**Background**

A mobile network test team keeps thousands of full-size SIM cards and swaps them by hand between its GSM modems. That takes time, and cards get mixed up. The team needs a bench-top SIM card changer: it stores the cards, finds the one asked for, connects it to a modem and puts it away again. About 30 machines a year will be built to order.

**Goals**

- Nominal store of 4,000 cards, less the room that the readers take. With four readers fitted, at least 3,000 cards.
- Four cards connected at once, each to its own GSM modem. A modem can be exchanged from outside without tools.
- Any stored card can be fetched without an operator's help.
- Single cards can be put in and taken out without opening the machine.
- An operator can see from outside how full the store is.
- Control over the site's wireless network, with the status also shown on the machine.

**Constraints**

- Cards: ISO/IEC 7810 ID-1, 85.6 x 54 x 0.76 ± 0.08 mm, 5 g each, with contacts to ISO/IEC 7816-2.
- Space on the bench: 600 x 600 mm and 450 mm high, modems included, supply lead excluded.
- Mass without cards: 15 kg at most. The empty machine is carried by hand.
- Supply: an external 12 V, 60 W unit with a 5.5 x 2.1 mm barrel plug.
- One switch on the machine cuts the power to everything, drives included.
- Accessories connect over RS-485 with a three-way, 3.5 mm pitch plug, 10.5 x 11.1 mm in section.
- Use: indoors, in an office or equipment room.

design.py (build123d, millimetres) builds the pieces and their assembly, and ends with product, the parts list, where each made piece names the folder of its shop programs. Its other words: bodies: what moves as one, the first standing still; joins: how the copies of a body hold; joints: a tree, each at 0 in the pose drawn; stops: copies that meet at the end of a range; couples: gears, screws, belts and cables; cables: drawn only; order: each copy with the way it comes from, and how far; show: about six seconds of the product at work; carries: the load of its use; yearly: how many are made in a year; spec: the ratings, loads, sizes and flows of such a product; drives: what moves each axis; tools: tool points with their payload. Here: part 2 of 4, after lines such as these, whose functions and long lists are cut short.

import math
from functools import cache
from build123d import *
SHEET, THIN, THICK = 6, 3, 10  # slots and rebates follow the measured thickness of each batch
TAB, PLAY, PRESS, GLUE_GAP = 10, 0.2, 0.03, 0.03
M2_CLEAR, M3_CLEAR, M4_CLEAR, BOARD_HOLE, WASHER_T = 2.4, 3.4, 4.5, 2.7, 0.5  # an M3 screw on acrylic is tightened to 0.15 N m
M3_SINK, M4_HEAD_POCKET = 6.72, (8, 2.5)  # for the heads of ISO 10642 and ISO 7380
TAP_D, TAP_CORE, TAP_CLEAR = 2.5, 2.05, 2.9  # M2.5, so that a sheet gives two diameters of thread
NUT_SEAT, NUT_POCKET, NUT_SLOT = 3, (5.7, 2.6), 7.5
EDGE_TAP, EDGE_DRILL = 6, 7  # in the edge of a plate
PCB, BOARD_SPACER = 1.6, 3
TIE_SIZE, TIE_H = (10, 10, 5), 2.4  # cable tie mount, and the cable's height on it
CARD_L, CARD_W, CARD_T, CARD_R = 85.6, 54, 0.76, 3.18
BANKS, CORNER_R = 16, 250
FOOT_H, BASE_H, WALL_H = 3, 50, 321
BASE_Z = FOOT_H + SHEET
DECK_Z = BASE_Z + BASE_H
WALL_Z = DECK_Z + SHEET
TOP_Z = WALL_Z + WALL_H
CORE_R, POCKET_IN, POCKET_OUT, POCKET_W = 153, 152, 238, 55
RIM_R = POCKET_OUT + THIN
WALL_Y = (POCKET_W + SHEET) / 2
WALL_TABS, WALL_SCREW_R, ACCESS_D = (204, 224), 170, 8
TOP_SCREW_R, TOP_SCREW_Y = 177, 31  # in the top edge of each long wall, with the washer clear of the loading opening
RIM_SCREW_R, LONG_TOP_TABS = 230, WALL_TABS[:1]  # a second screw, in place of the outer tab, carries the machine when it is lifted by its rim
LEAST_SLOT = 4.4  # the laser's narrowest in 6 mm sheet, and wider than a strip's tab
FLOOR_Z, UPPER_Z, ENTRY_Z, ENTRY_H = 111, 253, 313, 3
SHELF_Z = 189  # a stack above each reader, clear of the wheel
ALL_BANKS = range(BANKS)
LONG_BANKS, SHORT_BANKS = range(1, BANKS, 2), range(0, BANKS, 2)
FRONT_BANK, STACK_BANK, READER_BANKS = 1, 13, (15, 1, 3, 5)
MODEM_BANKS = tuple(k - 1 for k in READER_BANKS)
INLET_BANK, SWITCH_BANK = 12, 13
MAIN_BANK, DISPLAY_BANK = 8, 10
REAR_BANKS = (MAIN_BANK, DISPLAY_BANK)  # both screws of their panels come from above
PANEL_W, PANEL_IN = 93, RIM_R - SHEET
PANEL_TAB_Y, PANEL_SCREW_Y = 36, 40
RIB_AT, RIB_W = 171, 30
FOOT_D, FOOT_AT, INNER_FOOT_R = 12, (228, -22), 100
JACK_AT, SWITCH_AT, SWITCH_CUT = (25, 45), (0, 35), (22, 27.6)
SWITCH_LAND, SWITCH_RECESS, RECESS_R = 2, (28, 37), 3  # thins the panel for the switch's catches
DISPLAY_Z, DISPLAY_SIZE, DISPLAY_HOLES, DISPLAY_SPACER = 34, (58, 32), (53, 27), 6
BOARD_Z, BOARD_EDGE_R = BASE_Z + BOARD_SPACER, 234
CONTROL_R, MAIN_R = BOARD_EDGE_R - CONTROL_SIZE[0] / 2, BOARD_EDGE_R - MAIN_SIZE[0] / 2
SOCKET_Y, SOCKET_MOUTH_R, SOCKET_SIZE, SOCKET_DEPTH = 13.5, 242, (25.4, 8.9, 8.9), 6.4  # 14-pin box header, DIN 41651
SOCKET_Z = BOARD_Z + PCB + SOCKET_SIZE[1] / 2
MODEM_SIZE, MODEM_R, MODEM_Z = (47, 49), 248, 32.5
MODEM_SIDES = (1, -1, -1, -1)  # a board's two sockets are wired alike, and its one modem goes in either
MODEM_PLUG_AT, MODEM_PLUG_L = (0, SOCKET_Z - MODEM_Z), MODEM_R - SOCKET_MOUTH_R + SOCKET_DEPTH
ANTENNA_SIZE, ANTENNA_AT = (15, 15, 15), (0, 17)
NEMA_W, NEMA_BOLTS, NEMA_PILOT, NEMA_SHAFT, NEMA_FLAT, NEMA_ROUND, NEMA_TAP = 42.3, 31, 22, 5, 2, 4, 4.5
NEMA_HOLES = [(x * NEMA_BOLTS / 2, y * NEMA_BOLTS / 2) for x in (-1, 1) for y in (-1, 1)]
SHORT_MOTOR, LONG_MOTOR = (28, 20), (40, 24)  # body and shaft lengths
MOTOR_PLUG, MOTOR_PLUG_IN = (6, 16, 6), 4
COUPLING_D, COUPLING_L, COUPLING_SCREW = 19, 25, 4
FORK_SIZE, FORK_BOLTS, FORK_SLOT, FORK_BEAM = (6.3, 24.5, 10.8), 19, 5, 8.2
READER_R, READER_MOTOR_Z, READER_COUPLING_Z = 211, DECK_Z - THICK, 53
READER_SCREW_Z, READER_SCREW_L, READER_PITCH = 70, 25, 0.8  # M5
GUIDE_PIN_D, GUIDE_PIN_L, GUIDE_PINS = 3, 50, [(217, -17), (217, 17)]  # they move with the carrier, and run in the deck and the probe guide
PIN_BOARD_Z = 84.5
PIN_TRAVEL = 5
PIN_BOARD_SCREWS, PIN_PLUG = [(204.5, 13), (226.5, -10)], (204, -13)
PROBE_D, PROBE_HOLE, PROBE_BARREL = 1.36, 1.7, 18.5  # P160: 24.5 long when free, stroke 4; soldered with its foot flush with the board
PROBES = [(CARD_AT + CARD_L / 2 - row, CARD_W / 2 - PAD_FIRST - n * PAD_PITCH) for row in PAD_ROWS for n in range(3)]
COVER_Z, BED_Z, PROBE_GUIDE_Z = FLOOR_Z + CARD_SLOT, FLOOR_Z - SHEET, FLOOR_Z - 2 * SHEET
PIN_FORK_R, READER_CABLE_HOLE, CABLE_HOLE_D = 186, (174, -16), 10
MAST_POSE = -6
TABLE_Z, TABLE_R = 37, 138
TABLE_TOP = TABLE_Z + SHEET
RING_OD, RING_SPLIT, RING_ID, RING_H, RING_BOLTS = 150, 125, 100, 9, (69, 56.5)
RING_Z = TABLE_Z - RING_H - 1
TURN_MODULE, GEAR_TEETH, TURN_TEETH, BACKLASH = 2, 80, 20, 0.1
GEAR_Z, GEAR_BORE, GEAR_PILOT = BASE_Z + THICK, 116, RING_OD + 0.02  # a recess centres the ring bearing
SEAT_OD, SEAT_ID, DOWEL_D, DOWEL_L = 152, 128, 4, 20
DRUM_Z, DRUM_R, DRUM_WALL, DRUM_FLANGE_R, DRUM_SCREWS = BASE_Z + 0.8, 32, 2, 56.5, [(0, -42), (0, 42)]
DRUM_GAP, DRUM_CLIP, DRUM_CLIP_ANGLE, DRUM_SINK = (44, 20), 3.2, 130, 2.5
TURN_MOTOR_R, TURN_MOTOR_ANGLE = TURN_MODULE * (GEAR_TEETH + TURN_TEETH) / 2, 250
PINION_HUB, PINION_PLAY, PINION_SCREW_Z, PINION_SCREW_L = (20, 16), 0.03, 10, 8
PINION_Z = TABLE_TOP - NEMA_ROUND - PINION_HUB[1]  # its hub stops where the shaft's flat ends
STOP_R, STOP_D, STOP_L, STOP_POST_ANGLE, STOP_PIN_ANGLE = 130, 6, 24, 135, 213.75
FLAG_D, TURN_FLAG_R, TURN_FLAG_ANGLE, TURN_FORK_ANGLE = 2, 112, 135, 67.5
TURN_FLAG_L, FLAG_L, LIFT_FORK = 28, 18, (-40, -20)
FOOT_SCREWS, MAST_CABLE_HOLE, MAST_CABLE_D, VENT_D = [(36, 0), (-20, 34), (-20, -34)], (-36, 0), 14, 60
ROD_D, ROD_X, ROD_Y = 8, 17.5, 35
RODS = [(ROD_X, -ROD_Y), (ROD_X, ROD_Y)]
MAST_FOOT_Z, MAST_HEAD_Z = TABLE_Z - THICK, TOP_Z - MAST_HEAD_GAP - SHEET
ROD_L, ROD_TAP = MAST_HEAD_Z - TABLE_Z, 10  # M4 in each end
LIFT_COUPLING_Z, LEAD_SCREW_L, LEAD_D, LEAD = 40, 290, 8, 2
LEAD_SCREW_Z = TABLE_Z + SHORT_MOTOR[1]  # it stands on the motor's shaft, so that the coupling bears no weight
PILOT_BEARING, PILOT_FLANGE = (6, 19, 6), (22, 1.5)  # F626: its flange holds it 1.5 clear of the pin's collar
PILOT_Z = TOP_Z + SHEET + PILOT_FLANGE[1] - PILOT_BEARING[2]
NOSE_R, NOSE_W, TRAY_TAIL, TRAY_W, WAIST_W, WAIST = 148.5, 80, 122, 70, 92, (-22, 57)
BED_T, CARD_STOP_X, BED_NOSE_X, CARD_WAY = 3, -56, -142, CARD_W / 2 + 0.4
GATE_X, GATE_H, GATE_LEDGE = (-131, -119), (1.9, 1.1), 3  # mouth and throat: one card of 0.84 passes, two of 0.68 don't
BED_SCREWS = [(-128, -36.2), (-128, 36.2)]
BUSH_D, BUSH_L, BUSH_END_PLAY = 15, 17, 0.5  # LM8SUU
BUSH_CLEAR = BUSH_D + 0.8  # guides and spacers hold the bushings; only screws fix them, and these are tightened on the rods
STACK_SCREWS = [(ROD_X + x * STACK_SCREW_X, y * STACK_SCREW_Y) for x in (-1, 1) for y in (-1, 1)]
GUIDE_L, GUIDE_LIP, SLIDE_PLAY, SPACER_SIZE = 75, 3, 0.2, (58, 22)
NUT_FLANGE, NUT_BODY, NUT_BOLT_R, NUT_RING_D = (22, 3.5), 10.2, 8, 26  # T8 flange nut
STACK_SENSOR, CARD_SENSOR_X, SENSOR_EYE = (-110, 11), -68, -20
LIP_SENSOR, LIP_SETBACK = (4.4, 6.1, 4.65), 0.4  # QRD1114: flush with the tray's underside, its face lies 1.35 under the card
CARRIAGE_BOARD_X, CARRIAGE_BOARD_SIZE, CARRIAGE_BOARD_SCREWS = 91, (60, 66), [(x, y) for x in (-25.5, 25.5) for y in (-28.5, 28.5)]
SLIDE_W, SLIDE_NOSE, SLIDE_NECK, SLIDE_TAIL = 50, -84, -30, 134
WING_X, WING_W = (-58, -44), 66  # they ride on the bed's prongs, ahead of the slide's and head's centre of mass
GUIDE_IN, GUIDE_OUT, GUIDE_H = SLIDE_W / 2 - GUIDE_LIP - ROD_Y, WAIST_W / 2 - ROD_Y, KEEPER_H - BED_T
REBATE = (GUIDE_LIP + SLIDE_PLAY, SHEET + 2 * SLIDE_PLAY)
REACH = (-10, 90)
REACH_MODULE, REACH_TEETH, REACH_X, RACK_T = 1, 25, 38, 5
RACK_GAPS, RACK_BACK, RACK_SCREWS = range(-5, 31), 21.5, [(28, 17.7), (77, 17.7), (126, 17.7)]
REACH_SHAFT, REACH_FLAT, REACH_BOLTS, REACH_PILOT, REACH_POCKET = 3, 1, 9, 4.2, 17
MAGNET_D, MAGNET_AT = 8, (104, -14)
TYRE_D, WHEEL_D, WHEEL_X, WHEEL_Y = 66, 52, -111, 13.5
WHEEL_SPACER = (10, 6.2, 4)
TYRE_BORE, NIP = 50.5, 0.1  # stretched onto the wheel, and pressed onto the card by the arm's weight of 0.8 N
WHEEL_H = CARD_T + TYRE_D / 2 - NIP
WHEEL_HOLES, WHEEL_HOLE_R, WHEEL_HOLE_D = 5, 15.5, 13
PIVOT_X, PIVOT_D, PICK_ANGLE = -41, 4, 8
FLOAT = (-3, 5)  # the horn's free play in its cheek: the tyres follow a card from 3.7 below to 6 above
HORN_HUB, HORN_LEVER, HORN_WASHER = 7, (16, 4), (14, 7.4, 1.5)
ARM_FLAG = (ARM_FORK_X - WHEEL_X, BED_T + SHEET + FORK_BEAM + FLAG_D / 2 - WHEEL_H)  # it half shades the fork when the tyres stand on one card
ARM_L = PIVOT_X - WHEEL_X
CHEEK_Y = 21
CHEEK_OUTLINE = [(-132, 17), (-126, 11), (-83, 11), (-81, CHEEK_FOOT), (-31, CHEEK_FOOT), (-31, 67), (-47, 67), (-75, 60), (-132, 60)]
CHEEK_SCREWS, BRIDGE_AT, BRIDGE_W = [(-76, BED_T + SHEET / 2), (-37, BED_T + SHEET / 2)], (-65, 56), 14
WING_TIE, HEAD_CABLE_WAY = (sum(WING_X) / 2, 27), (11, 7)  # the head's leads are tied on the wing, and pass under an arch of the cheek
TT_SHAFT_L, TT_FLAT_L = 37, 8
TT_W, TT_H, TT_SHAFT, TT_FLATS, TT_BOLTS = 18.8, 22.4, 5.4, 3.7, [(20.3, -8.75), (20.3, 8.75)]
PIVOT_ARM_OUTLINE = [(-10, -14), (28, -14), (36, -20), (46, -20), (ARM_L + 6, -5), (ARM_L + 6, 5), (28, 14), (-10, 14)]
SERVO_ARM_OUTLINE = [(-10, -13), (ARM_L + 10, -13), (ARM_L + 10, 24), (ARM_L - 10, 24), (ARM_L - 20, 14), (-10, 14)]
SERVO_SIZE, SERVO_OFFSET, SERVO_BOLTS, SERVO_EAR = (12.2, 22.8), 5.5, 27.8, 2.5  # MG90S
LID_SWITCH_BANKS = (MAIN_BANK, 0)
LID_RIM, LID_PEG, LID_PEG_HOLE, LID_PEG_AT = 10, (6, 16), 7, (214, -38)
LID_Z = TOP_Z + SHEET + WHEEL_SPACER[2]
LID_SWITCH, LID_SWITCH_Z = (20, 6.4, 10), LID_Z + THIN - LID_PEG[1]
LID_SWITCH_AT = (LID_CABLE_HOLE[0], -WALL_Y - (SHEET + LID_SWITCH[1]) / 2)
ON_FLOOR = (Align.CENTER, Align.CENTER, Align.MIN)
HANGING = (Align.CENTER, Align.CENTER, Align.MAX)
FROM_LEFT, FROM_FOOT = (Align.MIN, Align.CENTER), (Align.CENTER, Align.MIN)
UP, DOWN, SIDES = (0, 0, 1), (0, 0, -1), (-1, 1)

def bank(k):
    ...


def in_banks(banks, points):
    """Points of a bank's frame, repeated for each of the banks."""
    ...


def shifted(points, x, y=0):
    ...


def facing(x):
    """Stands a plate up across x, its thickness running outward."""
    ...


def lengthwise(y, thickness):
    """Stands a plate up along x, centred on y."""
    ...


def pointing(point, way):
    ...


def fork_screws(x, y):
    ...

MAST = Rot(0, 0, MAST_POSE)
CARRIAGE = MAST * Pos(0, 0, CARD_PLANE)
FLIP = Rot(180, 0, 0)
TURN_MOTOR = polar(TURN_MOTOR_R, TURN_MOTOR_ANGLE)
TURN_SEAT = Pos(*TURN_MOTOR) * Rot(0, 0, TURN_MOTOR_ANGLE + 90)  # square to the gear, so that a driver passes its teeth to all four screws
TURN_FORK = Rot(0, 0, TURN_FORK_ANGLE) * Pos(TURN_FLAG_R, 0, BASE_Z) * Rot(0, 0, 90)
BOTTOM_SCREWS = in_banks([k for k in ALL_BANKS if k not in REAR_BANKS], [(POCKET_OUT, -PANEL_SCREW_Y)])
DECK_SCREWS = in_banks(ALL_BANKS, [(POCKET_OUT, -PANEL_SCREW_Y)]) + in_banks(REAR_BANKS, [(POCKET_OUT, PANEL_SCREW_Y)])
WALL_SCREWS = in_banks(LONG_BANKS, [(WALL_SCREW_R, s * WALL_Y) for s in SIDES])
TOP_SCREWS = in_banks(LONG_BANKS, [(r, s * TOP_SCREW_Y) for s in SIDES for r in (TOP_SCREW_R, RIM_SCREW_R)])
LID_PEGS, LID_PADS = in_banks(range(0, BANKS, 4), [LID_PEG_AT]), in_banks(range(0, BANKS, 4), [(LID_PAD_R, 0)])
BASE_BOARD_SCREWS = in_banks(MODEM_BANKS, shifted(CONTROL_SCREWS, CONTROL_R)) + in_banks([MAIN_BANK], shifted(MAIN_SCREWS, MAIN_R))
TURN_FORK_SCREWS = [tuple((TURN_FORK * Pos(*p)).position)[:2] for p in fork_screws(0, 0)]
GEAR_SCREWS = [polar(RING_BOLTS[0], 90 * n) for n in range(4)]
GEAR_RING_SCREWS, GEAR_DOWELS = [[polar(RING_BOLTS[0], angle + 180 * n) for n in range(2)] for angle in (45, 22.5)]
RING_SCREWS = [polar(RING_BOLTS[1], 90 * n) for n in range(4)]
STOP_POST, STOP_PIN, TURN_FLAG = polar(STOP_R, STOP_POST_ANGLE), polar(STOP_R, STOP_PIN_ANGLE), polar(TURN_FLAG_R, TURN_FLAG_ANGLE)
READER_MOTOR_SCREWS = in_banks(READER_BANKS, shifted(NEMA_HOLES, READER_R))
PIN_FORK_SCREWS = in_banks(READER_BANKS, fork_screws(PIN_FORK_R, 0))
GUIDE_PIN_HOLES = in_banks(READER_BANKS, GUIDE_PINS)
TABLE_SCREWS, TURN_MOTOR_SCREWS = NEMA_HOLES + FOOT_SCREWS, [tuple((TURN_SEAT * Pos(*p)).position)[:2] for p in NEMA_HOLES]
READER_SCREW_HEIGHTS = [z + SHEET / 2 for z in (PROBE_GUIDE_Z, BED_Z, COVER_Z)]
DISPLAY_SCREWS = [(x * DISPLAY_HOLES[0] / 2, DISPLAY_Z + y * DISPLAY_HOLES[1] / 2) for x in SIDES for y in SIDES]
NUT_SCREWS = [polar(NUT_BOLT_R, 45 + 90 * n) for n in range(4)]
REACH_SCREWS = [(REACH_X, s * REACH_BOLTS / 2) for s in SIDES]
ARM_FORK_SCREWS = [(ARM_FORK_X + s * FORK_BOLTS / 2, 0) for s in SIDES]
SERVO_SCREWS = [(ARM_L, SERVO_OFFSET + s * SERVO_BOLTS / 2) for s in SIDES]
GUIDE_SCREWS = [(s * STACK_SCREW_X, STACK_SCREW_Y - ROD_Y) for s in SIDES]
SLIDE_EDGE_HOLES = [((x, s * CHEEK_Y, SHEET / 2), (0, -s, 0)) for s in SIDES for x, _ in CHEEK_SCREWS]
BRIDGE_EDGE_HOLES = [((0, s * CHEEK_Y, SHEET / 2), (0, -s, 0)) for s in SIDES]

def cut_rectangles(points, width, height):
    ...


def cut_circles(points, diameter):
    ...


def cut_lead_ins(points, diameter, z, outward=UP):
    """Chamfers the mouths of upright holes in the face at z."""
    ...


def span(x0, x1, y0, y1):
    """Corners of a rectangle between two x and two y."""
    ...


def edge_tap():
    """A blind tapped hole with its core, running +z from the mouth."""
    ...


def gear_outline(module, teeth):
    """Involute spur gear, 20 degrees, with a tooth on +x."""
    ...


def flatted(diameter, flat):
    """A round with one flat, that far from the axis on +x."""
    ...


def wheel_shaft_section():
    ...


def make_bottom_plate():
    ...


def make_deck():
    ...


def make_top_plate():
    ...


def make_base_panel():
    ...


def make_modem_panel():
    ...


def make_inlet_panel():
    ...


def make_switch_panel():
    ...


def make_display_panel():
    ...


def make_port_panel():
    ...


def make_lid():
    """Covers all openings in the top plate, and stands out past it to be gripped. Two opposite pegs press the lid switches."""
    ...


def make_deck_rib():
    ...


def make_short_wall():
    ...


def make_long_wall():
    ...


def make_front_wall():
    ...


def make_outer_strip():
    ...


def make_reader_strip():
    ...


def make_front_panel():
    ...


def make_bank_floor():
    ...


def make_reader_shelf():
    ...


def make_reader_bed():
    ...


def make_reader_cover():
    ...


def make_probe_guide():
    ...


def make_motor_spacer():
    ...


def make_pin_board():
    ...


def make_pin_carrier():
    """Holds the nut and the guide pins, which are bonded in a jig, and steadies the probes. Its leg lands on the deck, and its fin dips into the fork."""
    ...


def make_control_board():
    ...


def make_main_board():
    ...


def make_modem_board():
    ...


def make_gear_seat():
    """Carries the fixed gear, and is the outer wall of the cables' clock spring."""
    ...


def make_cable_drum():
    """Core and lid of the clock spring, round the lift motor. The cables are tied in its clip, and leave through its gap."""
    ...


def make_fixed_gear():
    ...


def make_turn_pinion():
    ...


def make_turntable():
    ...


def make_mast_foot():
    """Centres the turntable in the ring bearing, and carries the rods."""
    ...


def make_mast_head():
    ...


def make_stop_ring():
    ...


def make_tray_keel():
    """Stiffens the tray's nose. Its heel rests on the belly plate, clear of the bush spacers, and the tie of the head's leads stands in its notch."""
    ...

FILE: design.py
def make_slide_bed():
    """The slide runs on it. Its two prongs guide the card, their ledges are the one-card gate, and its throat stops the card."""
    with BuildPart() as bed:
        with BuildSketch() as outline:
            Polygon(*span(BED_NOSE_X, WAIST[0], -NOSE_W / 2, NOSE_W / 2), align=None)
            Polygon(*span(*WAIST, -WAIST_W / 2, WAIST_W / 2), align=None)
            fillet(outline.vertices().filter_by(lambda v: v.X > BED_NOSE_X), 2.5)
            Polygon((BED_NOSE_X, -CARD_WAY - 3), (BED_NOSE_X + 9, -CARD_WAY), (CARD_STOP_X, -CARD_WAY), (CARD_STOP_X, CARD_WAY), (BED_NOSE_X + 9, CARD_WAY), (BED_NOSE_X, CARD_WAY + 3), align=None, mode=Mode.SUBTRACT)
            fillet(outline.vertices().filter_by(lambda v: abs(v.X - CARD_STOP_X) < 0.01), 2.5)
            cut_circles([(0, 0)], LEAD_D + 4)
            cut_circles(RODS, BUSH_CLEAR)
            cut_circles(STACK_SCREWS, M3_CLEAR)
            cut_circles(BED_SCREWS, TAP_CLEAR)
        extrude(amount=BED_T)
        with BuildSketch(*[Plane.XZ.offset(s * (CARD_WAY - GATE_LEDGE / 2)) for s in SIDES]):
            Polygon(*zip(GATE_X, GATE_H), (GATE_X[1], BED_T), (GATE_X[0], BED_T), align=None)
        extrude(amount=GATE_LEDGE / 2, both=True)
    return bed.part


def make_slide_guide():
    """About its rod, with the rebate for the slide toward -y."""
    with BuildPart() as guide:
        with BuildSketch():
            Polygon(*span(-GUIDE_L / 2, GUIDE_L / 2, GUIDE_IN, GUIDE_OUT), align=None)
            cut_circles([(0, 0)], BUSH_D + 0.02)
            cut_circles(GUIDE_SCREWS, 3)
        extrude(amount=GUIDE_H)
        with BuildSketch():
            Polygon(*span(-GUIDE_L / 2, GUIDE_L / 2, GUIDE_IN, GUIDE_IN + REBATE[0]), align=None)
        extrude(amount=REBATE[1], mode=Mode.SUBTRACT)
    return guide.part


def make_bush_spacer():
    with BuildPart() as spacer:
        with BuildSketch():
            RectangleRounded(*SPACER_SIZE, 3)
            cut_circles([(0, 0)], BUSH_D + 0.02)
            cut_circles(GUIDE_SCREWS, M3_CLEAR)
        extrude(amount=SHEET)
    return spacer.part


def make_belly_plate():
    with BuildPart() as plate:
        with BuildSketch():
            with Locations((ROD_X, 0)):
                RectangleRounded(SPACER_SIZE[0] + 8, WAIST_W, 3)
            cut_circles([(0, 0)], COUPLING_D + 2)
            cut_circles(RODS, ROD_D + 1)
            cut_circles(STACK_SCREWS, M3_CLEAR)
        extrude(amount=THIN)
    return plate.part


def make_keeper():
    """Traps the bushings, rests on the lift nut and carries the reach motor. The nut's screws stand in notches of its bore."""
    with BuildPart() as keeper:
        with BuildSketch():
            with Locations((ROD_X, 0)):
                RectangleRounded(GUIDE_L, WAIST_W, 3)
            cut_circles([(0, 0)], NUT_BODY + PLAY)
            for screw_at in NUT_SCREWS[:2]:
                SlotCenterPoint((0, 0), screw_at, LEAST_SLOT, mode=Mode.SUBTRACT)
            cut_circles(RODS, ROD_D + 1)
            cut_circles([(REACH_X, 0)], REACH_PILOT)
            cut_circles(STACK_SCREWS, M3_CLEAR)
            cut_circles(REACH_SCREWS, 1.8)
        extrude(amount=SHEET)
        with Locations((REACH_X, 0, THIN)):
            Cylinder(REACH_POCKET / 2, SHEET, align=ON_FLOOR, mode=Mode.SUBTRACT)
    return keeper.part


def make_nut_ring():
    """Spreads the clamp of the lift nut's screws over the keeper."""
    with BuildPart() as ring:
        with BuildSketch():
            Circle(NUT_RING_D / 2)
            cut_circles([(0, 0)], LEAD_D + 1)
            cut_circles(NUT_SCREWS, M3_CLEAR)
        extrude(amount=THIN)
    return ring.part


def make_slide():
    """The ends of its slot meet the lift nut and end the reach. Its nose pushes dragged cards back into their bank."""
    with BuildPart() as slide:
        with BuildSketch() as outline:
            Polygon(*span(SLIDE_NOSE, SLIDE_NECK, -CHEEK_Y, CHEEK_Y), align=None)
            Polygon(*span(SLIDE_NECK, SLIDE_TAIL, -SLIDE_W / 2, SLIDE_W / 2), align=None)
            Polygon(*span(*WING_X, -WING_W / 2, WING_W / 2), align=None)
            fillet(outline.vertices().filter_by(lambda v: v.X == SLIDE_TAIL or abs(v.Y) > SLIDE_W / 2 + 1), 3)
            with Locations((sum(REACH) / 2, 0)):
                SlotOverall(REACH[1] - REACH[0] + NUT_BODY, NUT_BODY + 0.8, mode=Mode.SUBTRACT)
            cut_circles(RACK_SCREWS + ARM_FORK_SCREWS, TAP_D)
            cut_circles([MAGNET_AT], MAGNET_D + GLUE_GAP)
        extrude(amount=SHEET)
        cut_lead_ins([MAGNET_AT], MAGNET_D + GLUE_GAP, SHEET)
        with Locations(*[pointing(*hole) for hole in SLIDE_EDGE_HOLES]):
            add(edge_tap(), mode=Mode.SUBTRACT)
    return slide.part


def make_rack():
    pitch, line, lean = math.pi * REACH_MODULE, REACH_MODULE * REACH_TEETH / 2, math.tan(math.radians(20))
    half = (pitch + BACKLASH * REACH_MODULE) / 4
    flanks = [(-1, -REACH_MODULE), (1, -REACH_MODULE), (1, 1.25 * REACH_MODULE), (-1, 1.25 * REACH_MODULE)]
    with BuildPart() as rack:
        with BuildSketch():
            Polygon(*span(REACH_X + (RACK_GAPS[0] - 0.5) * pitch, REACH_X + (RACK_GAPS[-1] + 0.5) * pitch, line - REACH_MODULE, RACK_BACK), align=None)
            with Locations(*[(REACH_X + n * pitch, line) for n in RACK_GAPS]):
                Polygon(*[(s * (half - y * lean), y) for s, y in flanks], align=None, mode=Mode.SUBTRACT)
            cut_circles(RACK_SCREWS, TAP_CLEAR)
        extrude(amount=RACK_T)
    return rack.part


def make_reach_pinion():
    with BuildPart() as pinion:
        with BuildSketch():
            add(gear_outline(REACH_MODULE, REACH_TEETH))
            add(flatted(REACH_SHAFT - PRESS, REACH_FLAT - PRESS / 2), mode=Mode.SUBTRACT)
        extrude(amount=RACK_T)
    return pinion.part


# Head

@cache
def cheek_outline():
    with BuildSketch() as outline:
        Polygon(*CHEEK_OUTLINE, align=None)
        fillet(outline.vertices().filter_by(lambda v: v.Y > BED_T + SHEET), 5)
        Polygon(*span(WING_X[0] - PLAY / 2, WING_X[1] + PLAY / 2, 0, BED_T + SHEET + PLAY / 2), align=None, mode=Mode.SUBTRACT)
        cut_circles(CHEEK_SCREWS + [BRIDGE_AT], TAP_CLEAR)
    return outline.sketch


def make_pivot_cheek():
    with BuildPart() as cheek:
        with BuildSketch():
            add(cheek_outline())
            cut_circles([(PIVOT_X, WHEEL_H)], PIVOT_D)
        extrude(amount=THIN)
    return cheek.part


def make_horn_cheek():
    """The horn's hub runs in its bore. The arm floats, and is lifted only when the horn's lever bears on the lower side of its slot."""
    with BuildPart() as cheek:
        with BuildSketch():
            add(cheek_outline())
            cut_circles([(PIVOT_X, WHEEL_H)], HORN_HUB + PLAY)
            with Locations(*[Pos(PIVOT_X, WHEEL_H) * Rot(0, 0, 180 - end) for end in FLOAT]):
                Rectangle(HORN_LEVER[0] + 1, HORN_LEVER[1], align=FROM_LEFT, mode=Mode.SUBTRACT)
            with Locations((WING_TIE[0], BED_T + SHEET)):
                RectangleRounded(HEAD_CABLE_WAY[0], 2 * HEAD_CABLE_WAY[1], 2, mode=Mode.SUBTRACT)
        extrude(amount=THIN)
    return cheek.part


def make_head_bridge():
    with BuildPart() as bridge:
        Box(BRIDGE_W, 2 * CHEEK_Y, SHEET, align=ON_FLOOR)
        with Locations(*[pointing(*hole) for hole in BRIDGE_EDGE_HOLES]):
            add(edge_tap(), mode=Mode.SUBTRACT)
    return bridge.part


def arm_outline(corners):
    """About the wheel's axis."""
    with BuildSketch() as outline:
        Polygon(*corners, align=None)
        fillet(outline.vertices(), 4)
        cut_circles([(0, 0)], WHEEL_SPACER[0] + 1)
    return outline.sketch


def make_pivot_arm():
    with BuildPart() as arm:
        with BuildSketch():
            add(arm_outline(PIVOT_ARM_OUTLINE))
            cut_circles([(ARM_L, 0)], PIVOT_D)
            cut_circles([ARM_FLAG], FLAG_D + GLUE_GAP)
        extrude(amount=THIN)
        with Locations(*[(x, y, THIN) for x, y in TT_BOLTS]):
            CounterSinkHole(M3_CLEAR / 2, M3_SINK / 2, counter_sink_angle=90)
    return arm.part


def make_servo_arm():
    with BuildPart() as arm:
        with BuildSketch():
            add(arm_outline(SERVO_ARM_OUTLINE))
            cut_rectangles([(ARM_L, SERVO_OFFSET)], SERVO_SIZE[0] + PLAY, SERVO_SIZE[1] + PLAY)
            cut_circles(TT_BOLTS, 3)
            cut_circles(SERVO_SCREWS, 2)
        extrude(amount=THIN)
    return arm.part


def make_wheel():
    with BuildPart() as wheel:
        with BuildSketch():
            Circle(WHEEL_D / 2)
            add(wheel_shaft_section(), mode=Mode.SUBTRACT)
            with PolarLocations(WHEEL_HOLE_R, WHEEL_HOLES):
                Circle(WHEEL_HOLE_D / 2, mode=Mode.SUBTRACT)
        extrude(amount=SHEET)
    return wheel.part


def make_tyre():
    with BuildPart() as tyre:
        Cylinder(TYRE_D / 2, SHEET, align=ON_FLOOR)
        Hole(TYRE_BORE / 2)
    return tyre.part


# Bought parts: their outer shapes

def tube(outside, bore, length):
    with BuildPart() as part:
        Cylinder(outside / 2, length, align=ON_FLOOR)
        Hole(bore / 2)
    return part.part


def rod(diameter, length, align=ON_FLOOR):
    with BuildPart() as part:
        Cylinder(diameter / 2, length, align=align)
        chamfer(part.edges().filter_by(GeomType.CIRCLE), diameter / 10)
    return part.part


@cache
def screw(diameter, length, head="button"):
    """ISO 7380 button, ISO 4762 cap, ISO 10642 countersunk or ISO 4026 set screw."""
    r, key = diameter / 2, {1.6: 1.5, 2: 1.5, 2.5: 1.5, 3: 2, 4: 2.5}[diameter]
    crown = {"button": [(0.95 * diameter, 0), (0.95 * diameter, 0.08 * diameter), (0.87 * diameter, 0.22 * diameter), (0.45 * diameter, 0.55 * diameter)],
             "cap": [(0.93 * diameter, 0), (0.93 * diameter, diameter)], "countersunk": [(1.12 * diameter, 0)], "set": []}[head]
    shank = [(0, -length), (0.77 * r, -length), (r, 0.23 * r - length), (r, -0.62 * diameter if head == "countersunk" else 0)]
    top = crown[-1][1] if crown else 0
    with BuildPart() as part:
        with BuildSketch(Plane.XZ):
            Polygon(*shank, *crown, (0, top), align=None)
        revolve(axis=Axis.Z)
        with BuildSketch(Plane.XY.offset(top)):
            RegularPolygon((key - 0.5 * (head == "set")) / 2, 6, major_radius=False)
        extrude(amount=-0.35 * diameter, mode=Mode.SUBTRACT)
    return part.part


def make_tapping_screw():
    with BuildPart() as part:
        with BuildSketch(Plane.XZ):
            Polygon((0, -6.5), (0.2, -6.5), (1.1, -4.7), (1.1, 0), (2.1, 0), (2.1, 1.1), (1.4, 1.8), (0, 1.8), align=None)
        revolve(axis=Axis.Z)
        with Locations((0, 0, 1.8)), PolarLocations(0, 2, angular_range=180):
            Box(2.2, 0.5, 1, align=HANGING, mode=Mode.SUBTRACT)
    return part.part


def nut(diameter, flats, height):
    with BuildPart() as part:
        with BuildSketch():
            RegularPolygon(flats / 2, 6, major_radius=False)
            cut_circles([(0, 0)], diameter)
        extrude(amount=height)
    return part.part


def make_foot():
    with BuildPart() as foot:
        Cone(FOOT_D / 2 - 1, FOOT_D / 2, FOOT_H, align=HANGING)
    return foot.part


def stepper(length):
    """NEMA 17: its face on z = 0, its socket toward +x."""
    with BuildPart() as motor:
        for z, height, corner in ((0, 9, 3), (-9, length - 18, 5), (9 - length, 9, 3)):
            with BuildSketch(Plane.XY.offset(z)) as section:
                Rectangle(NEMA_W, NEMA_W)
                chamfer(section.vertices(), corner)
            extrude(amount=-height)
        Cylinder(NEMA_PILOT / 2, 2, align=ON_FLOOR)
        with Locations(((NEMA_W + MOTOR_PLUG[0]) / 2, 0, MOTOR_PLUG_IN - length)):
            Box(*MOTOR_PLUG)
        with Locations(*NEMA_HOLES):
            Cylinder(1.5, NEMA_TAP, align=HANGING, mode=Mode.SUBTRACT)
        Cylinder(NEMA_SHAFT / 2 + 0.02, 12, mode=Mode.SUBTRACT)
        with Locations((0, 0, -5)):
            Cylinder(11.1, length - 10, align=HANGING, mode=Mode.SUBTRACT)
    return motor.part


def stepper_rotor(length, shaft):
    with BuildPart() as rotor:
        with Locations((0, 0, -5.05)):
            Cylinder(11, length - 10.1, align=HANGING)
        with Locations((0, 0, -6)):
            Cylinder(NEMA_SHAFT / 2, 6 + NEMA_ROUND, align=ON_FLOOR)
        with BuildSketch(Plane.XY.offset(NEMA_ROUND)):
            add(flatted(NEMA_SHAFT, NEMA_FLAT))
        extrude(amount=shaft - NEMA_ROUND)
    return rotor.part


def coupling(bore):
    """Aluminium beam coupling: 5 mm below, bore above, a set screw on +x for each."""
    with BuildPart() as part:
        Cylinder(COUPLING_D / 2, COUPLING_L, align=ON_FLOOR)
        for n in range(-2, 3):
            with BuildSketch(Plane.XY.offset(COUPLING_L / 2 + 2 * n)):
                Circle(COUPLING_D / 2)
                Circle(COUPLING_D / 2 - 2, mode=Mode.SUBTRACT)
            extrude(amount=0.3, both=True, mode=Mode.SUBTRACT)
        Hole(NEMA_SHAFT / 2)
        with Locations((0, 0, COUPLING_L)):
            Cylinder(bore / 2, 8, align=HANGING, mode=Mode.SUBTRACT)
        with Locations(*[pointing((0, 0, z), (1, 0, 0)) for z in (COUPLING_SCREW, COUPLING_L - COUPLING_SCREW)]):
            Cylinder(2, COUPLING_D, align=ON_FLOOR, mode=Mode.SUBTRACT)
    return part.part


def make_outer_ring():
    with BuildPart() as ring:
        add(tube(RING_OD, RING_SPLIT + 0.1, RING_H))
        with Locations((0, 0, 5)):
            Cylinder(RING_SPLIT / 2 + 2.05, 3.1, mode=Mode.SUBTRACT)
        with Locations(*GEAR_SCREWS, *GEAR_RING_SCREWS):
            Hole(2)
    return ring.part


def make_inner_ring():
    with BuildPart() as ring:
        Cylinder(RING_SPLIT / 2, RING_H, align=ON_FLOOR)
        with Locations((0, 0, 4)):
            Cylinder(RING_SPLIT / 2 + 2, 3)
        Hole(RING_ID / 2)
        with Locations(*RING_SCREWS):
            Hole(2)
    return ring.part


def make_pilot_outer_ring():
    _, outside, width = PILOT_BEARING
    with BuildPart() as ring:
        Cylinder(outside / 2, width, align=ON_FLOOR)
        with Locations((0, 0, width)):
            Cylinder(PILOT_FLANGE[0] / 2, PILOT_FLANGE[1], align=HANGING)
        Hole(5.15)
        with Locations((0, 0, width / 2)):
            Cylinder(7.05, 3.1, mode=Mode.SUBTRACT)
    return ring.part


def make_pilot_inner_ring():
    """With its row of balls."""
    bore, _, width = PILOT_BEARING
    with BuildPart() as ring:
        Cylinder(5.1, width, align=ON_FLOOR)
        with Locations((0, 0, width / 2)):
            Cylinder(7, 3)
        Hole(bore / 2)
    return ring.part


def make_guide_rod():
    with BuildPart() as shaft:
        add(rod(ROD_D, ROD_L))
        with Locations((0, 0, 0), (0, 0, ROD_L)):
            Cylinder(2, 2 * ROD_TAP, mode=Mode.SUBTRACT)
    return shaft.part


def make_tie_mount():
    """The cable runs along x."""
    with BuildPart() as mount:
        Box(*TIE_SIZE[:2], 1, align=ON_FLOOR)
        Box(2.5, 6, TIE_SIZE[2], align=ON_FLOOR)
        with Locations((0, 0, TIE_H)):
            Box(2.5, 3.8, 2.8, mode=Mode.SUBTRACT)
    return mount.part


def make_lift_nut():
    """Its flange's seat is on z = 0, with the flange below."""
    with BuildPart() as part:
        Cylinder(NUT_FLANGE[0] / 2, NUT_FLANGE[1], align=HANGING)
        with Locations((0, 0, 1.5)):
            Cylinder(NUT_BODY / 2, 15, align=HANGING)
        Hole(LEAD_D / 2)
        with Locations(*NUT_SCREWS):
            Hole(1.5)
    return part.part


def make_fork():
    """Slotted optical switch; the flag passes along x."""
    with BuildPart() as fork:
        Box(*FORK_SIZE[:2], 3, align=ON_FLOOR)
        Box(FORK_SIZE[0], FORK_SLOT + 9, FORK_SIZE[2], align=ON_FLOOR)
        with Locations((0, 0, 3)):
            Box(FORK_SIZE[0], FORK_SLOT, FORK_SIZE[2], align=ON_FLOOR, mode=Mode.SUBTRACT)
        with Locations(*fork_screws(0, 0)):
            Hole(1.65)
    return fork.part


def infrared_sensor(ahead):
    """A 32 x 14 module about its screw hole, parts downward; it looks ahead along -x, or up."""
    with BuildPart() as sensor:
        with Locations((-8, 0)):
            Box(32, 14, PCB, align=HANGING)
        with Locations((-11, 3, -PCB), (6, 0, -PCB)):
            Box(4, 7, 4.5, align=HANGING)
        if ahead:
            with Locations(*[pointing((-24, 3 * s, -1), (-1, 0, 0)) for s in SIDES]):
                Cylinder(2.5, 10, align=ON_FLOOR)
        else:
            with Locations((SENSOR_EYE, 0)):
                Box(5.8, 10.2, 7, align=ON_FLOOR)
        Hole(1.6)
    return sensor.part


def make_lip_sensor():
    """Reflex sensor that looks up, with its leads sleeved below it."""
    with BuildPart() as sensor:
        Box(*LIP_SENSOR, align=ON_FLOOR)
        Box(3, 4, TIE_H + 1, align=HANGING)
    return sensor.part


def make_reach_motor():
    """15 mm stepper on a 12 x 10 gearbox, its face on z = 0."""
    with BuildPart() as motor:
        Box(10, 12, 9, align=HANGING)
        with Locations((0, 0, -9)):
            Cylinder(7.5, 11, align=HANGING)
        Cylinder(2, 0.7, align=ON_FLOOR)
        Cylinder(REACH_SHAFT / 2 + 0.02, 6, mode=Mode.SUBTRACT)
        with Locations((0, 0, -3)):
            Cylinder(3.05, 2.1, align=HANGING, mode=Mode.SUBTRACT)
        with Locations(*shifted(REACH_SCREWS, -REACH_X)):
            Cylinder(0.8, 2.5, align=HANGING, mode=Mode.SUBTRACT)
    return motor.part


def make_reach_shaft():
    with BuildPart() as shaft:
        with Locations((0, 0, -3.05)):
            Cylinder(3, 2, align=HANGING)
            Cylinder(REACH_SHAFT / 2, 5, align=ON_FLOOR)
        extrude(flatted(REACH_SHAFT, REACH_FLAT), 10)
    return shaft.part


def make_feed_motor():
    """TT gear motor, its output along z."""
    with BuildPart() as motor:
        with BuildSketch() as side:
            Polygon(*span(-11.2, 25.7, -TT_H / 2, TT_H / 2), align=None)
            fillet(side.vertices().group_by(Axis.X)[0], 5)
            cut_circles(TT_BOLTS, 3.1)
        extrude(amount=TT_W / 2, both=True)
        with Locations((-13.6, 0)):
            Box(5, 5, 2.7)
        for x, diameter, flats, length in ((25.7, TT_H, 17.5, 11), (36.7, 20, 15, 15), (51.7, 9, 9, 3)):
            with BuildSketch(Plane.YZ.offset(x)):
                Circle(diameter / 2)
                Rectangle(diameter, flats, mode=Mode.INTERSECT)
            extrude(amount=length)
        Hole(TT_SHAFT / 2 + 0.05)
        Cylinder(7.1, 4.1, mode=Mode.SUBTRACT)
    return motor.part


def make_feed_shaft():
    with BuildPart() as shaft:
        Cylinder(TT_SHAFT / 2, TT_SHAFT_L)
        with Locations(*[(0, y * TT_FLATS, z * (TT_SHAFT_L - TT_FLAT_L) / 2) for y in SIDES for z in SIDES]):
            Box(TT_SHAFT, TT_FLATS, TT_FLAT_L, mode=Mode.SUBTRACT)
        Cylinder(7, 4)
    return shaft.part


def make_servo():
    """About its output, with the ears' seat on z = 0."""
    with BuildPart() as servo:
        with Locations((0, SERVO_OFFSET, 4)):
            Box(*SERVO_SIZE, 22.5, align=HANGING)
        with Locations((0, SERVO_OFFSET)):
            Box(SERVO_SIZE[0], 32.2, SERVO_EAR, align=HANGING)
        Cylinder(5.9, 10, align=ON_FLOOR)
        with Locations((0, 6.5)):
            Cylinder(2.7, 10, align=ON_FLOOR)
        with Locations(*shifted(SERVO_SCREWS, -ARM_L)):
            Hole(1.1)
        Cylinder(2.42, 10, align=ON_FLOOR, mode=Mode.SUBTRACT)
        Cylinder(4.05, 2.1, align=HANGING, mode=Mode.SUBTRACT)
    return servo.part


def make_servo_output():
    with BuildPart() as output:
        with Locations((0, 0, -0.05)):
            Cylinder(4, 2, align=HANGING)
            Cylinder(2.4, 13.55, align=ON_FLOOR)
        with Locations((0, 0, 13.5)):
            Cylinder(TAP_D / 2, EDGE_TAP, align=HANGING, mode=Mode.SUBTRACT)
    return output.part


def make_servo_horn():
    """Its outer face is on z = 0."""
    with BuildPart() as horn:
        Cylinder(HORN_HUB / 2, 4.3, align=HANGING)
        with BuildSketch():
            SlotOverall(*HORN_LEVER, align=(Align.MAX, Align.CENTER))
        extrude(amount=-2)
        Hole(BOARD_HOLE / 2)
        with Locations((0, 0, -1.1)):
            Cylinder(2.4, 4, align=HANGING, mode=Mode.SUBTRACT)
    return horn.part


def make_probe():
    with BuildPart() as probe:
        Cylinder(PROBE_D / 2, PROBE_BARREL, align=ON_FLOOR)
        Cylinder(0.5, FLOOR_Z - PIN_TRAVEL - PIN_BOARD_Z, align=ON_FLOOR)
        chamfer(probe.edges().filter_by(GeomType.CIRCLE).sort_by(Axis.Z)[-1], 0.3)
    return probe.part


def make_socket():
    """Angled box header with its mouth on z = 0; the board lies below, toward -y."""
    with BuildPart() as socket:
        Box(*SOCKET_SIZE, align=HANGING)
        Box(23, 6.4, SOCKET_DEPTH, align=HANGING, mode=Mode.SUBTRACT)
        with Locations((0, 3.8)):
            Box(4.5, 1.4, SOCKET_DEPTH, align=HANGING, mode=Mode.SUBTRACT)
        with Locations((0, 0, -0.6)), GridLocations(2.54, 2.54, 7, 2):
            Box(0.64, 0.64, SOCKET_DEPTH, align=HANGING)
        with Locations((0, -1.4, -SOCKET_SIZE[2])):
            Box(17.8, SOCKET_SIZE[1] - 2.8, 5, align=HANGING)
    return socket.part


def make_modem_plug():
    with BuildPart() as plug:
        Box(22.8, 6.2, MODEM_PLUG_L, align=ON_FLOOR)
        with Locations((0, 3.6)):
            Box(3.8, 1.2, MODEM_PLUG_L, align=ON_FLOOR)
        with GridLocations(2.54, 2.54, 7, 2):
            Box(0.64 - PRESS, 0.64 - PRESS, SOCKET_DEPTH, align=ON_FLOOR, mode=Mode.SUBTRACT)
    return plug.part


def make_antenna():
    with BuildPart() as antenna:
        Box(*ANTENNA_SIZE, align=ON_FLOOR)
        fillet(antenna.edges().filter_by(Axis.Z), 2)
    return antenna.part


def make_display():
    with BuildPart() as display:
        Box(*DISPLAY_SIZE, PCB, align=HANGING)
        Box(44, 24, DISPLAY_SPACER - 0.5, align=ON_FLOOR)
        with Locations((0, 0, -PCB)):
            Box(36, 18, 6, align=HANGING)
        with GridLocations(*DISPLAY_HOLES, 2, 2):
            Hole(1.4)
    return display.part


def make_jack():
    with BuildPart() as jack:
        Cylinder(5, 2, align=ON_FLOOR)
        Cylinder(4, 8, align=HANGING)
        Cylinder(3.25, 13, align=HANGING)
        with Locations((0, 0, 2)):
            Cylinder(2.75, 10, align=HANGING, mode=Mode.SUBTRACT)
    return jack.part


def make_power_plug():
    with BuildPart() as plug:
        with BuildSketch(Plane.XZ):
            Polygon((0, -9.5), (2.75, -9.5), (2.75, 0), (7.5, 0), (7.5, 20), (6, 21), (6, 26), (4.8, 27), (3.2, 42), (0, 42), align=None)
        revolve(axis=Axis.Z)
    return plug.part


def make_switch():
    with BuildPart() as switch:
        Box(25.5, 31, 2.5, align=ON_FLOOR)
        Box(SWITCH_CUT[0] - PLAY, SWITCH_CUT[1] - PLAY, 18, align=HANGING)
        with BuildSketch(Plane.YZ):
            for s in SIDES:
                Polygon(*[(s * (SWITCH_CUT[1] / 2 + y), z) for y, z in ((-0.2, -12), (0.6, -SWITCH_LAND - 0.05), (-0.2, -SWITCH_LAND - 0.05))][::s], align=None)
        extrude(amount=2.5, both=True)
        with Locations((0, 0, -18)), GridLocations(11, 11, 2, 2):
            Box(6.3, 0.8, 9, align=HANGING)
        with Locations((0, 0, 2.5)):
            Box(18.2, 25, 9, align=HANGING, mode=Mode.SUBTRACT)
        with Locations(pointing((0, 0, 0), (1, 0, 0))):
            Cylinder(1.05, 20.2, mode=Mode.SUBTRACT)
    return switch.part


def make_lid_switch():
    """Microswitch with its lever pressed down to z = 0."""
    with BuildPart() as switch:
        Box(18, 3.6, 1, align=HANGING)
        with Locations((0, 0, -1)):
            Box(*LID_SWITCH, align=HANGING)
        with Locations(*[(x, 0, -1 - LID_SWITCH[2]) for x in (-8, 0, 8)]):
            Box(0.5, 3.2, 4, align=HANGING)
    return switch.part


def make_rocker():
    with BuildPart() as rocker:
        with BuildSketch(Plane.YZ):
            Polygon((-10.5, -1), (10.5, -1), (10.5, 3.5), (0, 4.5), (-9, 8.5), align=None)
        extrude(amount=9, both=True)
        with Locations(pointing((0, 0, 0), (1, 0, 0))):
            Cylinder(1, 20)
    return rocker.part


def cards(count):
    with BuildPart() as stack:
        with BuildSketch():
            RectangleRounded(CARD_L, CARD_W, CARD_R)
        extrude(amount=count * CARD_T)
    return stack.part


# Places

READERS = [bank(k) for k in READER_BANKS]
READER_MOTORS = [r * Pos(READER_R, 0, READER_MOTOR_Z) * Rot(0, 0, 90) for r in READERS]
READER_COUPLINGS = [r * Pos(READER_R, 0, READER_COUPLING_Z) for r in READERS]

CONTROL_BOARDS = [bank(k) * Pos(CONTROL_R, 0, BOARD_Z) for k in MODEM_BANKS]
MAIN_BOARD = bank(MAIN_BANK) * Pos(MAIN_R, 0, BOARD_Z)
MODEMS = [bank(k) * facing(MODEM_R) * Pos(s * SOCKET_Y, MODEM_Z) for k, s in zip(MODEM_BANKS, MODEM_SIDES)]
DISPLAY = bank(DISPLAY_BANK) * facing(PANEL_IN - DISPLAY_SPACER)
JACK = bank(INLET_BANK) * facing(RIM_R) * Pos(*JACK_AT)
SWITCH = bank(SWITCH_BANK) * facing(RIM_R) * Pos(*SWITCH_AT)
TURN_DRIVE = MAST * TURN_SEAT * Pos(0, 0, TABLE_TOP) * Rot(0, 180, 0)
TURN_PHASE = 180 + 180 / TURN_TEETH + (TURN_MOTOR_ANGLE + MAST_POSE) * (1 + GEAR_TEETH / TURN_TEETH) - MAST_POSE
TURN_AXLE = MAST * Pos(*TURN_MOTOR) * Rot(0, 0, TURN_PHASE)
LIFT_DRIVE = MAST * Pos(0, 0, TABLE_Z)
LIFT_COUPLING = MAST * Pos(0, 0, LIFT_COUPLING_Z)
REACH_AXLE = CARRIAGE * Pos(REACH_X, 0) * Rot(0, 0, 90)
CARRIAGE_BOARD = CARRIAGE * Pos(CARRIAGE_BOARD_X, 0, -SHEET - BOARD_SPACER) * FLIP
ON_RODS = [Pos(ROD_X, 0) * Rot(0, 0, turn) * Pos(0, ROD_Y) for turn in (180, 0)]
ARM = CARRIAGE * Pos(WHEEL_X, 0, WHEEL_H)
SERVO = ARM * Location(Plane((ARM_L, TT_W / 2, 0), (-1, 0, 0), (0, 1, 0)))
HORN = SERVO * Pos(0, 0, CHEEK_Y + THIN - TT_W / 2)
WHEELS = [ARM * lengthwise(s * (WHEEL_Y + SHEET / 2), SHEET) for s in SIDES]
FLOOR_TIES = {"lift": (95, -14), "carriage": (95, 0), "turn": (95, 14)}
TABLE_TIES = {"turn": (-75, -14), "carriage": (-30, -66)}
SIDE_TIE_X, SIDE_TIE_H = -6, -2 * SHEET
SPECIAL_PANELS = (*MODEM_BANKS, INLET_BANK, SWITCH_BANK, DISPLAY_BANK, MAIN_BANK)
PLAIN_PANELS = [k for k in ALL_BANKS if k not in SPECIAL_PANELS]
LONG_WALL_BANKS = [k for k in LONG_BANKS if k != FRONT_BANK]
STORE_BANKS = [k for k in ALL_BANKS if k not in READER_BANKS]
READER_STRIP_BANKS = [k for k in READER_BANKS if k != FRONT_BANK]
LOOSE_CARDS = {"Red card": [0], "Orange card": [14], "White card": [15, 1, 3, 2, 4]}
CARRIED_CARD_X = CARD_STOP_X - CARD_L / 2


def coupling_screws(place, bore):
    return [place * pointing((r + 5, 0, z), (1, 0, 0)) for r, z in ((NEMA_FLAT, COUPLING_SCREW), (bore / 2, COUPLING_L - COUPLING_SCREW))]


def panel_nuts(k):
    first = Pos(POCKET_OUT, PANEL_SCREW_Y, DECK_Z - NUT_SEAT) * FLIP if k in REAR_BANKS else Pos(POCKET_OUT, -PANEL_SCREW_Y, BASE_Z + NUT_SEAT)
    return [bank(k) * place for place in (first, Pos(POCKET_OUT, -PANEL_SCREW_Y, DECK_Z - NUT_SEAT) * FLIP)]


def wall_nuts(k, side):
    above = [Pos(r, side * TOP_SCREW_Y, TOP_Z - NUT_SEAT) * FLIP for r in (TOP_SCREW_R, RIM_SCREW_R)]
    return [bank(k) * place * Rot(0, 0, 90) for place in (Pos(WALL_SCREW_R, side * WALL_Y, WALL_Z + NUT_SEAT), *above)]


if __name__ == "__main__":
    base_panel, modem_panel, deck_rib, foot = make_base_panel(), make_modem_panel(), make_deck_rib(), make_foot()
    short_wall, long_wall, front_wall = make_short_wall(), make_long_wall(), make_front_wall()
    outer_strip, reader_strip, bank_floor = make_outer_strip(), make_reader_strip(), make_bank_floor()
    reader_bed, reader_cover, probe_guide, motor_spacer = make_reader_bed(), make_reader_cover(), make_probe_guide(), make_motor_spacer()
    pin_board, pin_carrier, probe, fork = make_pin_board(), make_pin_carrier(), make_probe(), make_fork()
    control_board, modem_board, socket, modem_plug, antenna = make_control_board(), make_modem_board(), make_socket(), make_modem_plug(), make_antenna()
    slide_guide, bush_spacer, stop_ring, wheel, tyre = make_slide_guide(), make_bush_spacer(), make_stop_ring(), make_wheel(), make_tyre()
    short_motor, short_rotor, reader_coupling = stepper(SHORT_MOTOR[0]), stepper_rotor(*SHORT_MOTOR), coupling(5)
    m3_nut, m5_nut, card = nut(3, 5.5, 2.4), nut(5, 8, 4.7), cards(1)
    board_spacer, display_spacer = tube(5, 2.7, BOARD_SPACER), tube(4, 2.2, DISPLAY_SPACER)
    gear_dowel, flag, tray_keel = rod(DOWEL_D, DOWEL_L), rod(FLAG_D, FLAG_L), make_tray_keel()
    guide_rod, guide_pin, reader_screw, stop_pin = make_guide_rod(), rod(GUIDE_PIN_D, GUIDE_PIN_L), rod(5, READER_SCREW_L, HANGING), rod(STOP_D, STOP_L)
    washer, tie_mount, wheel_spacer, reader_shelf = tube(7, 3.2, WASHER_T), make_tie_mount(), tube(*WHEEL_SPACER), make_reader_shelf()
    bushing, tapping_screw, lid_peg, lid_switch = tube(BUSH_D, ROD_D + 0.02, BUSH_L), make_tapping_screw(), rod(*LID_PEG), make_lid_switch()

    assembly = Compound(children=[
        Pos(0, 0, FOOT_H) * make_bottom_plate(),  # Bottom plate-1
        Pos(0, 0, DECK_Z) * make_deck(),  # Deck-1
        Pos(0, 0, TOP_Z) * make_top_plate(),  # Top plate-1
        *[Pos(*p, FOOT_H) * foot for p in in_banks(SHORT_BANKS, [FOOT_AT]) + in_banks(range(0, BANKS, 4), [(INNER_FOOT_R, 0)])],  # Foot
        *[bank(k) * facing(PANEL_IN) * base_panel for k in PLAIN_PANELS],  # Base panel
        *[bank(k) * facing(PANEL_IN) * modem_panel for k in MODEM_BANKS],  # Modem panel
        bank(INLET_BANK) * facing(PANEL_IN) * make_inlet_panel(),  # Inlet panel-1
        bank(SWITCH_BANK) * facing(PANEL_IN) * make_switch_panel(),  # Switch panel-1
        bank(DISPLAY_BANK) * facing(PANEL_IN) * make_display_panel(),  # Display panel-1
        bank(MAIN_BANK) * facing(PANEL_IN) * make_port_panel(),  # Port panel-1
        *[bank(k) * lengthwise(0, SHEET) * Pos(RIB_AT, BASE_Z + BASE_H / 2) * deck_rib for k in LONG_BANKS],  # Deck rib
        *[Pos(*p, FOOT_H) * FLIP * screw(3, 12) for p in BOTTOM_SCREWS],  # Bottom screw
        *[Pos(*p, WALL_Z) * screw(3, 12) for p in DECK_SCREWS],  # Deck screw
        *[place * m3_nut for k in ALL_BANKS for place in panel_nuts(k)],  # Panel nut

        *[bank(k) * lengthwise(s * WALL_Y, SHEET) * short_wall for k in SHORT_BANKS for s in SIDES],  # Short wall
        *[bank(k) * lengthwise(s * WALL_Y, SHEET) * long_wall for k in LONG_WALL_BANKS for s in SIDES],  # Long wall
        *[bank(FRONT_BANK) * lengthwise(s * WALL_Y, SHEET) * front_wall for s in SIDES],  # Front wall
        *[bank(k) * facing(POCKET_OUT) * outer_strip for k in STORE_BANKS],  # Outer strip
        *[bank(k) * facing(POCKET_OUT) * reader_strip for k in READER_STRIP_BANKS],  # Reader strip
        bank(FRONT_BANK) * facing(POCKET_OUT) * make_front_panel(),  # Front panel-1
        *[bank(k) * Pos(0, 0, BED_Z) * bank_floor for k in STORE_BANKS],  # Bank floor
        bank(FRONT_BANK) * Pos(0, 0, ENTRY_Z - SHEET) * bank_floor,  # Entry shelf-1
        *[Pos(*p, DECK_Z) * FLIP * screw(3, 12) for p in WALL_SCREWS],  # Wall screw
        *[Pos(*p, TOP_Z + SHEET) * washer for p in TOP_SCREWS],  # Top washer
        *[Pos(*p, TOP_Z + SHEET + WASHER_T) * screw(3, 12) for p in TOP_SCREWS],  # Top screw
        Pos(0, 0, LID_Z) * make_lid(),  # Lid-1
        *[Pos(*p, TOP_Z + SHEET) * wheel_spacer for p in LID_PEGS + LID_PADS],  # Lid spacer
        *[Pos(*p, LID_SWITCH_Z) * lid_peg for p in LID_PEGS],  # Lid peg
        *[bank(k) * Pos(*LID_SWITCH_AT, LID_SWITCH_Z) * lid_switch for k in LID_SWITCH_BANKS],  # Lid switch
        *[place * m3_nut for k in LONG_BANKS for s in SIDES for place in wall_nuts(k, s)],  # Wall nut

        *[r * Pos(0, 0, BED_Z) * reader_bed for r in READERS],  # Reader bed
        *[r * Pos(0, 0, SHELF_Z - SHEET) * reader_shelf for r in READERS],  # Reader shelf
        *[r * Pos(0, 0, COVER_Z) * reader_cover for r in READERS],  # Reader cover
        *[r * Pos(0, 0, PROBE_GUIDE_Z) * probe_guide for r in READERS],  # Probe guide
        *[r * facing(RIM_R) * Pos(0, z) * screw(TAP_D, 8) for r in READERS for z in READER_SCREW_HEIGHTS],  # Strip screw
        *[r * Pos(READER_R, 0, READER_MOTOR_Z) * motor_spacer for r in READERS],  # Motor spacer
        *[m * short_motor for m in READER_MOTORS],  # Reader motor
        *[r * Pos(READER_R, 0, READER_MOTOR_Z) * short_rotor for r in READERS],  # Reader rotor
        *[Pos(*p, WALL_Z) * washer for p in READER_MOTOR_SCREWS],  # Reader motor washer
        *[Pos(*p, WALL_Z + WASHER_T) * screw(3, 20) for p in READER_MOTOR_SCREWS],  # Reader motor screw
        *[c * reader_coupling for c in READER_COUPLINGS],  # Reader coupling
        *[place * screw(4, 5, "set") for c in READER_COUPLINGS for place in coupling_screws(c, 5)],  # Reader set screw
        *[r * Pos(READER_R, 0, READER_SCREW_Z + READER_SCREW_L) * reader_screw for r in READERS],  # Reader spindle
        *[r * Pos(READER_R, 0, PIN_BOARD_Z + PCB) * Rot(0, 0, 30) * m5_nut for r in READERS],  # Reader nut
        *[Pos(*p, BED_Z - GUIDE_PIN_L) * guide_pin for p in GUIDE_PIN_HOLES],  # Guide pin
        *[r * Pos(0, 0, PIN_BOARD_Z) * pin_board for r in READERS],  # Pin board
        *[r * Pos(0, 0, PIN_BOARD_Z + PCB) * pin_carrier for r in READERS],  # Pin carrier
        *[r * Pos(*p, PIN_BOARD_Z) * probe for r in READERS for p in PROBES],  # Probe
        *[r * Pos(*p, PIN_BOARD_Z) * FLIP * tapping_screw for r in READERS for p in PIN_BOARD_SCREWS],  # Pin board screw
        *[r * Pos(PIN_FORK_R, 0, WALL_Z) * fork for r in READERS],  # Pin fork
        *[Pos(*p, WALL_Z + 3) * screw(TAP_D, 8) for p in PIN_FORK_SCREWS],  # Pin fork screw

        *[place * control_board for place in CONTROL_BOARDS],  # Control board
        MAIN_BOARD * make_main_board(),  # Main board-1
        *[Pos(*p, BASE_Z) * board_spacer for p in BASE_BOARD_SCREWS],  # Board spacer
        *[Pos(*p, BOARD_Z + PCB) * screw(TAP_D, 10) for p in BASE_BOARD_SCREWS],  # Board screw
        *[bank(k) * facing(SOCKET_MOUTH_R) * Pos(s * SOCKET_Y, SOCKET_Z) * socket for k in MODEM_BANKS for s in SIDES],  # Modem socket
        *[place * modem_board for place in MODEMS],  # Modem board
        *[place * Pos(*MODEM_PLUG_AT, -MODEM_PLUG_L) * modem_plug for place in MODEMS],  # Modem plug
        *[place * Pos(*ANTENNA_AT, PCB) * antenna for place in MODEMS],  # Antenna
        DISPLAY * Pos(0, DISPLAY_Z) * make_display(),  # Display-1
        *[DISPLAY * Pos(*p) * display_spacer for p in DISPLAY_SCREWS],  # Display spacer
        *[DISPLAY * Pos(*p, -PCB) * FLIP * screw(2, 12, "cap") for p in DISPLAY_SCREWS],  # Display screw
        JACK * make_jack(),  # Power jack-1
        JACK * Pos(0, 0, -SHEET) * FLIP * nut(8, 11, 2),  # Jack nut-1
        JACK * Pos(0, 0, 2) * make_power_plug(),  # Power plug-1
        SWITCH * make_switch(),  # Power switch-1
        SWITCH * make_rocker(),  # Rocker-1

        *[Pos(*p, FOOT_H) * gear_dowel for p in GEAR_DOWELS],  # Gear dowel
        Pos(0, 0, BASE_Z) * make_gear_seat(),  # Gear seat-1
        Pos(0, 0, GEAR_Z) * make_fixed_gear(),  # Fixed gear-1
        Pos(0, 0, RING_Z) * make_outer_ring(),  # Outer ring-1
        *[Pos(*p, GEAR_Z + M4_HEAD_POCKET[1]) * FLIP * screw(4, 12) for p in GEAR_RING_SCREWS],  # Gear ring screw
        *[Pos(*p, FOOT_H) * FLIP * screw(4, 30) for p in GEAR_SCREWS],  # Gear screw
        Pos(*STOP_POST, FOOT_H) * stop_pin,  # Stop post-1
        TURN_FORK * fork,  # Turn fork-1
        *[Pos(*p, BASE_Z + 3) * screw(TAP_D, 8) for p in TURN_FORK_SCREWS],  # Turn fork screw
        Pos(0, 0, PILOT_Z) * make_pilot_outer_ring(),  # Pilot outer ring-1

        MAST * Pos(0, 0, TABLE_Z - RING_H) * make_inner_ring(),  # Inner ring-1
        MAST * Pos(0, 0, TABLE_Z) * make_turntable(),  # Turntable-1
        MAST * Pos(0, 0, MAST_FOOT_Z) * make_mast_foot(),  # Mast foot-1
        MAST * Pos(0, 0, DRUM_Z) * make_cable_drum(),  # Cable drum-1
        *[MAST * Pos(*p, GEAR_Z + DRUM_SINK) * FLIP * screw(3, 12) for p in DRUM_SCREWS],  # Drum screw
        *[MAST * Pos(*p, TABLE_TOP) * screw(4, 12) for p in RING_SCREWS],  # Ring screw
        *[MAST * Pos(*p, TABLE_TOP) * screw(3, 12) for p in FOOT_SCREWS],  # Foot screw
        *[MAST * Pos(*p, TABLE_Z) * guide_rod for p in RODS],  # Guide rod
        *[MAST * Pos(*p, MAST_FOOT_Z) * FLIP * screw(4, 16) for p in RODS],  # Rod foot screw
        *[MAST * Pos(*p, TABLE_TOP) * stop_ring for p in RODS],  # Stop ring
        MAST * Pos(*STOP_PIN, TABLE_TOP - STOP_L) * stop_pin,  # Stop pin-1
        MAST * Pos(*TURN_FLAG, TABLE_TOP - TURN_FLAG_L) * rod(FLAG_D, TURN_FLAG_L),  # Turn flag-1
        MAST * Pos(*LIFT_FORK, TABLE_Z) * flag,  # Lift flag-1
        TURN_DRIVE * stepper(LONG_MOTOR[0]),  # Turn motor-1
        TURN_AXLE * Pos(0, 0, TABLE_TOP) * FLIP * stepper_rotor(*LONG_MOTOR),  # Turn rotor-1
        *[MAST * Pos(*p, TABLE_Z) * FLIP * washer for p in TURN_MOTOR_SCREWS],  # Turn motor washer
        *[MAST * Pos(*p, TABLE_Z - WASHER_T) * FLIP * screw(3, 10) for p in TURN_MOTOR_SCREWS],  # Turn motor screw
        TURN_AXLE * Pos(0, 0, PINION_Z) * make_turn_pinion(),  # Turn pinion-1
        TURN_AXLE * pointing((NEMA_FLAT + PINION_SCREW_L, 0, PINION_Z + PINION_SCREW_Z), (1, 0, 0)) * screw(4, PINION_SCREW_L, "set"),  # Pinion set screw-1
        LIFT_DRIVE * Rot(0, 0, 180) * short_motor,  # Lift motor-1
        LIFT_DRIVE * short_rotor,  # Lift rotor-1
        *[MAST * Pos(*p, TABLE_TOP) * washer for p in NEMA_HOLES],  # Lift motor washer
        *[MAST * Pos(*p, TABLE_TOP + WASHER_T) * screw(3, 10) for p in NEMA_HOLES],  # Lift motor screw
        LIFT_COUPLING * coupling(LEAD_D),  # Lift coupling-1
        *[place * screw(4, 5, "set") for place in coupling_screws(LIFT_COUPLING, LEAD_D)],  # Lift set screw
        MAST * Pos(0, 0, LEAD_SCREW_Z) * rod(LEAD_D, LEAD_SCREW_L),  # Lead screw-1
        MAST * Pos(0, 0, MAST_HEAD_Z) * make_mast_head(),  # Mast head-1
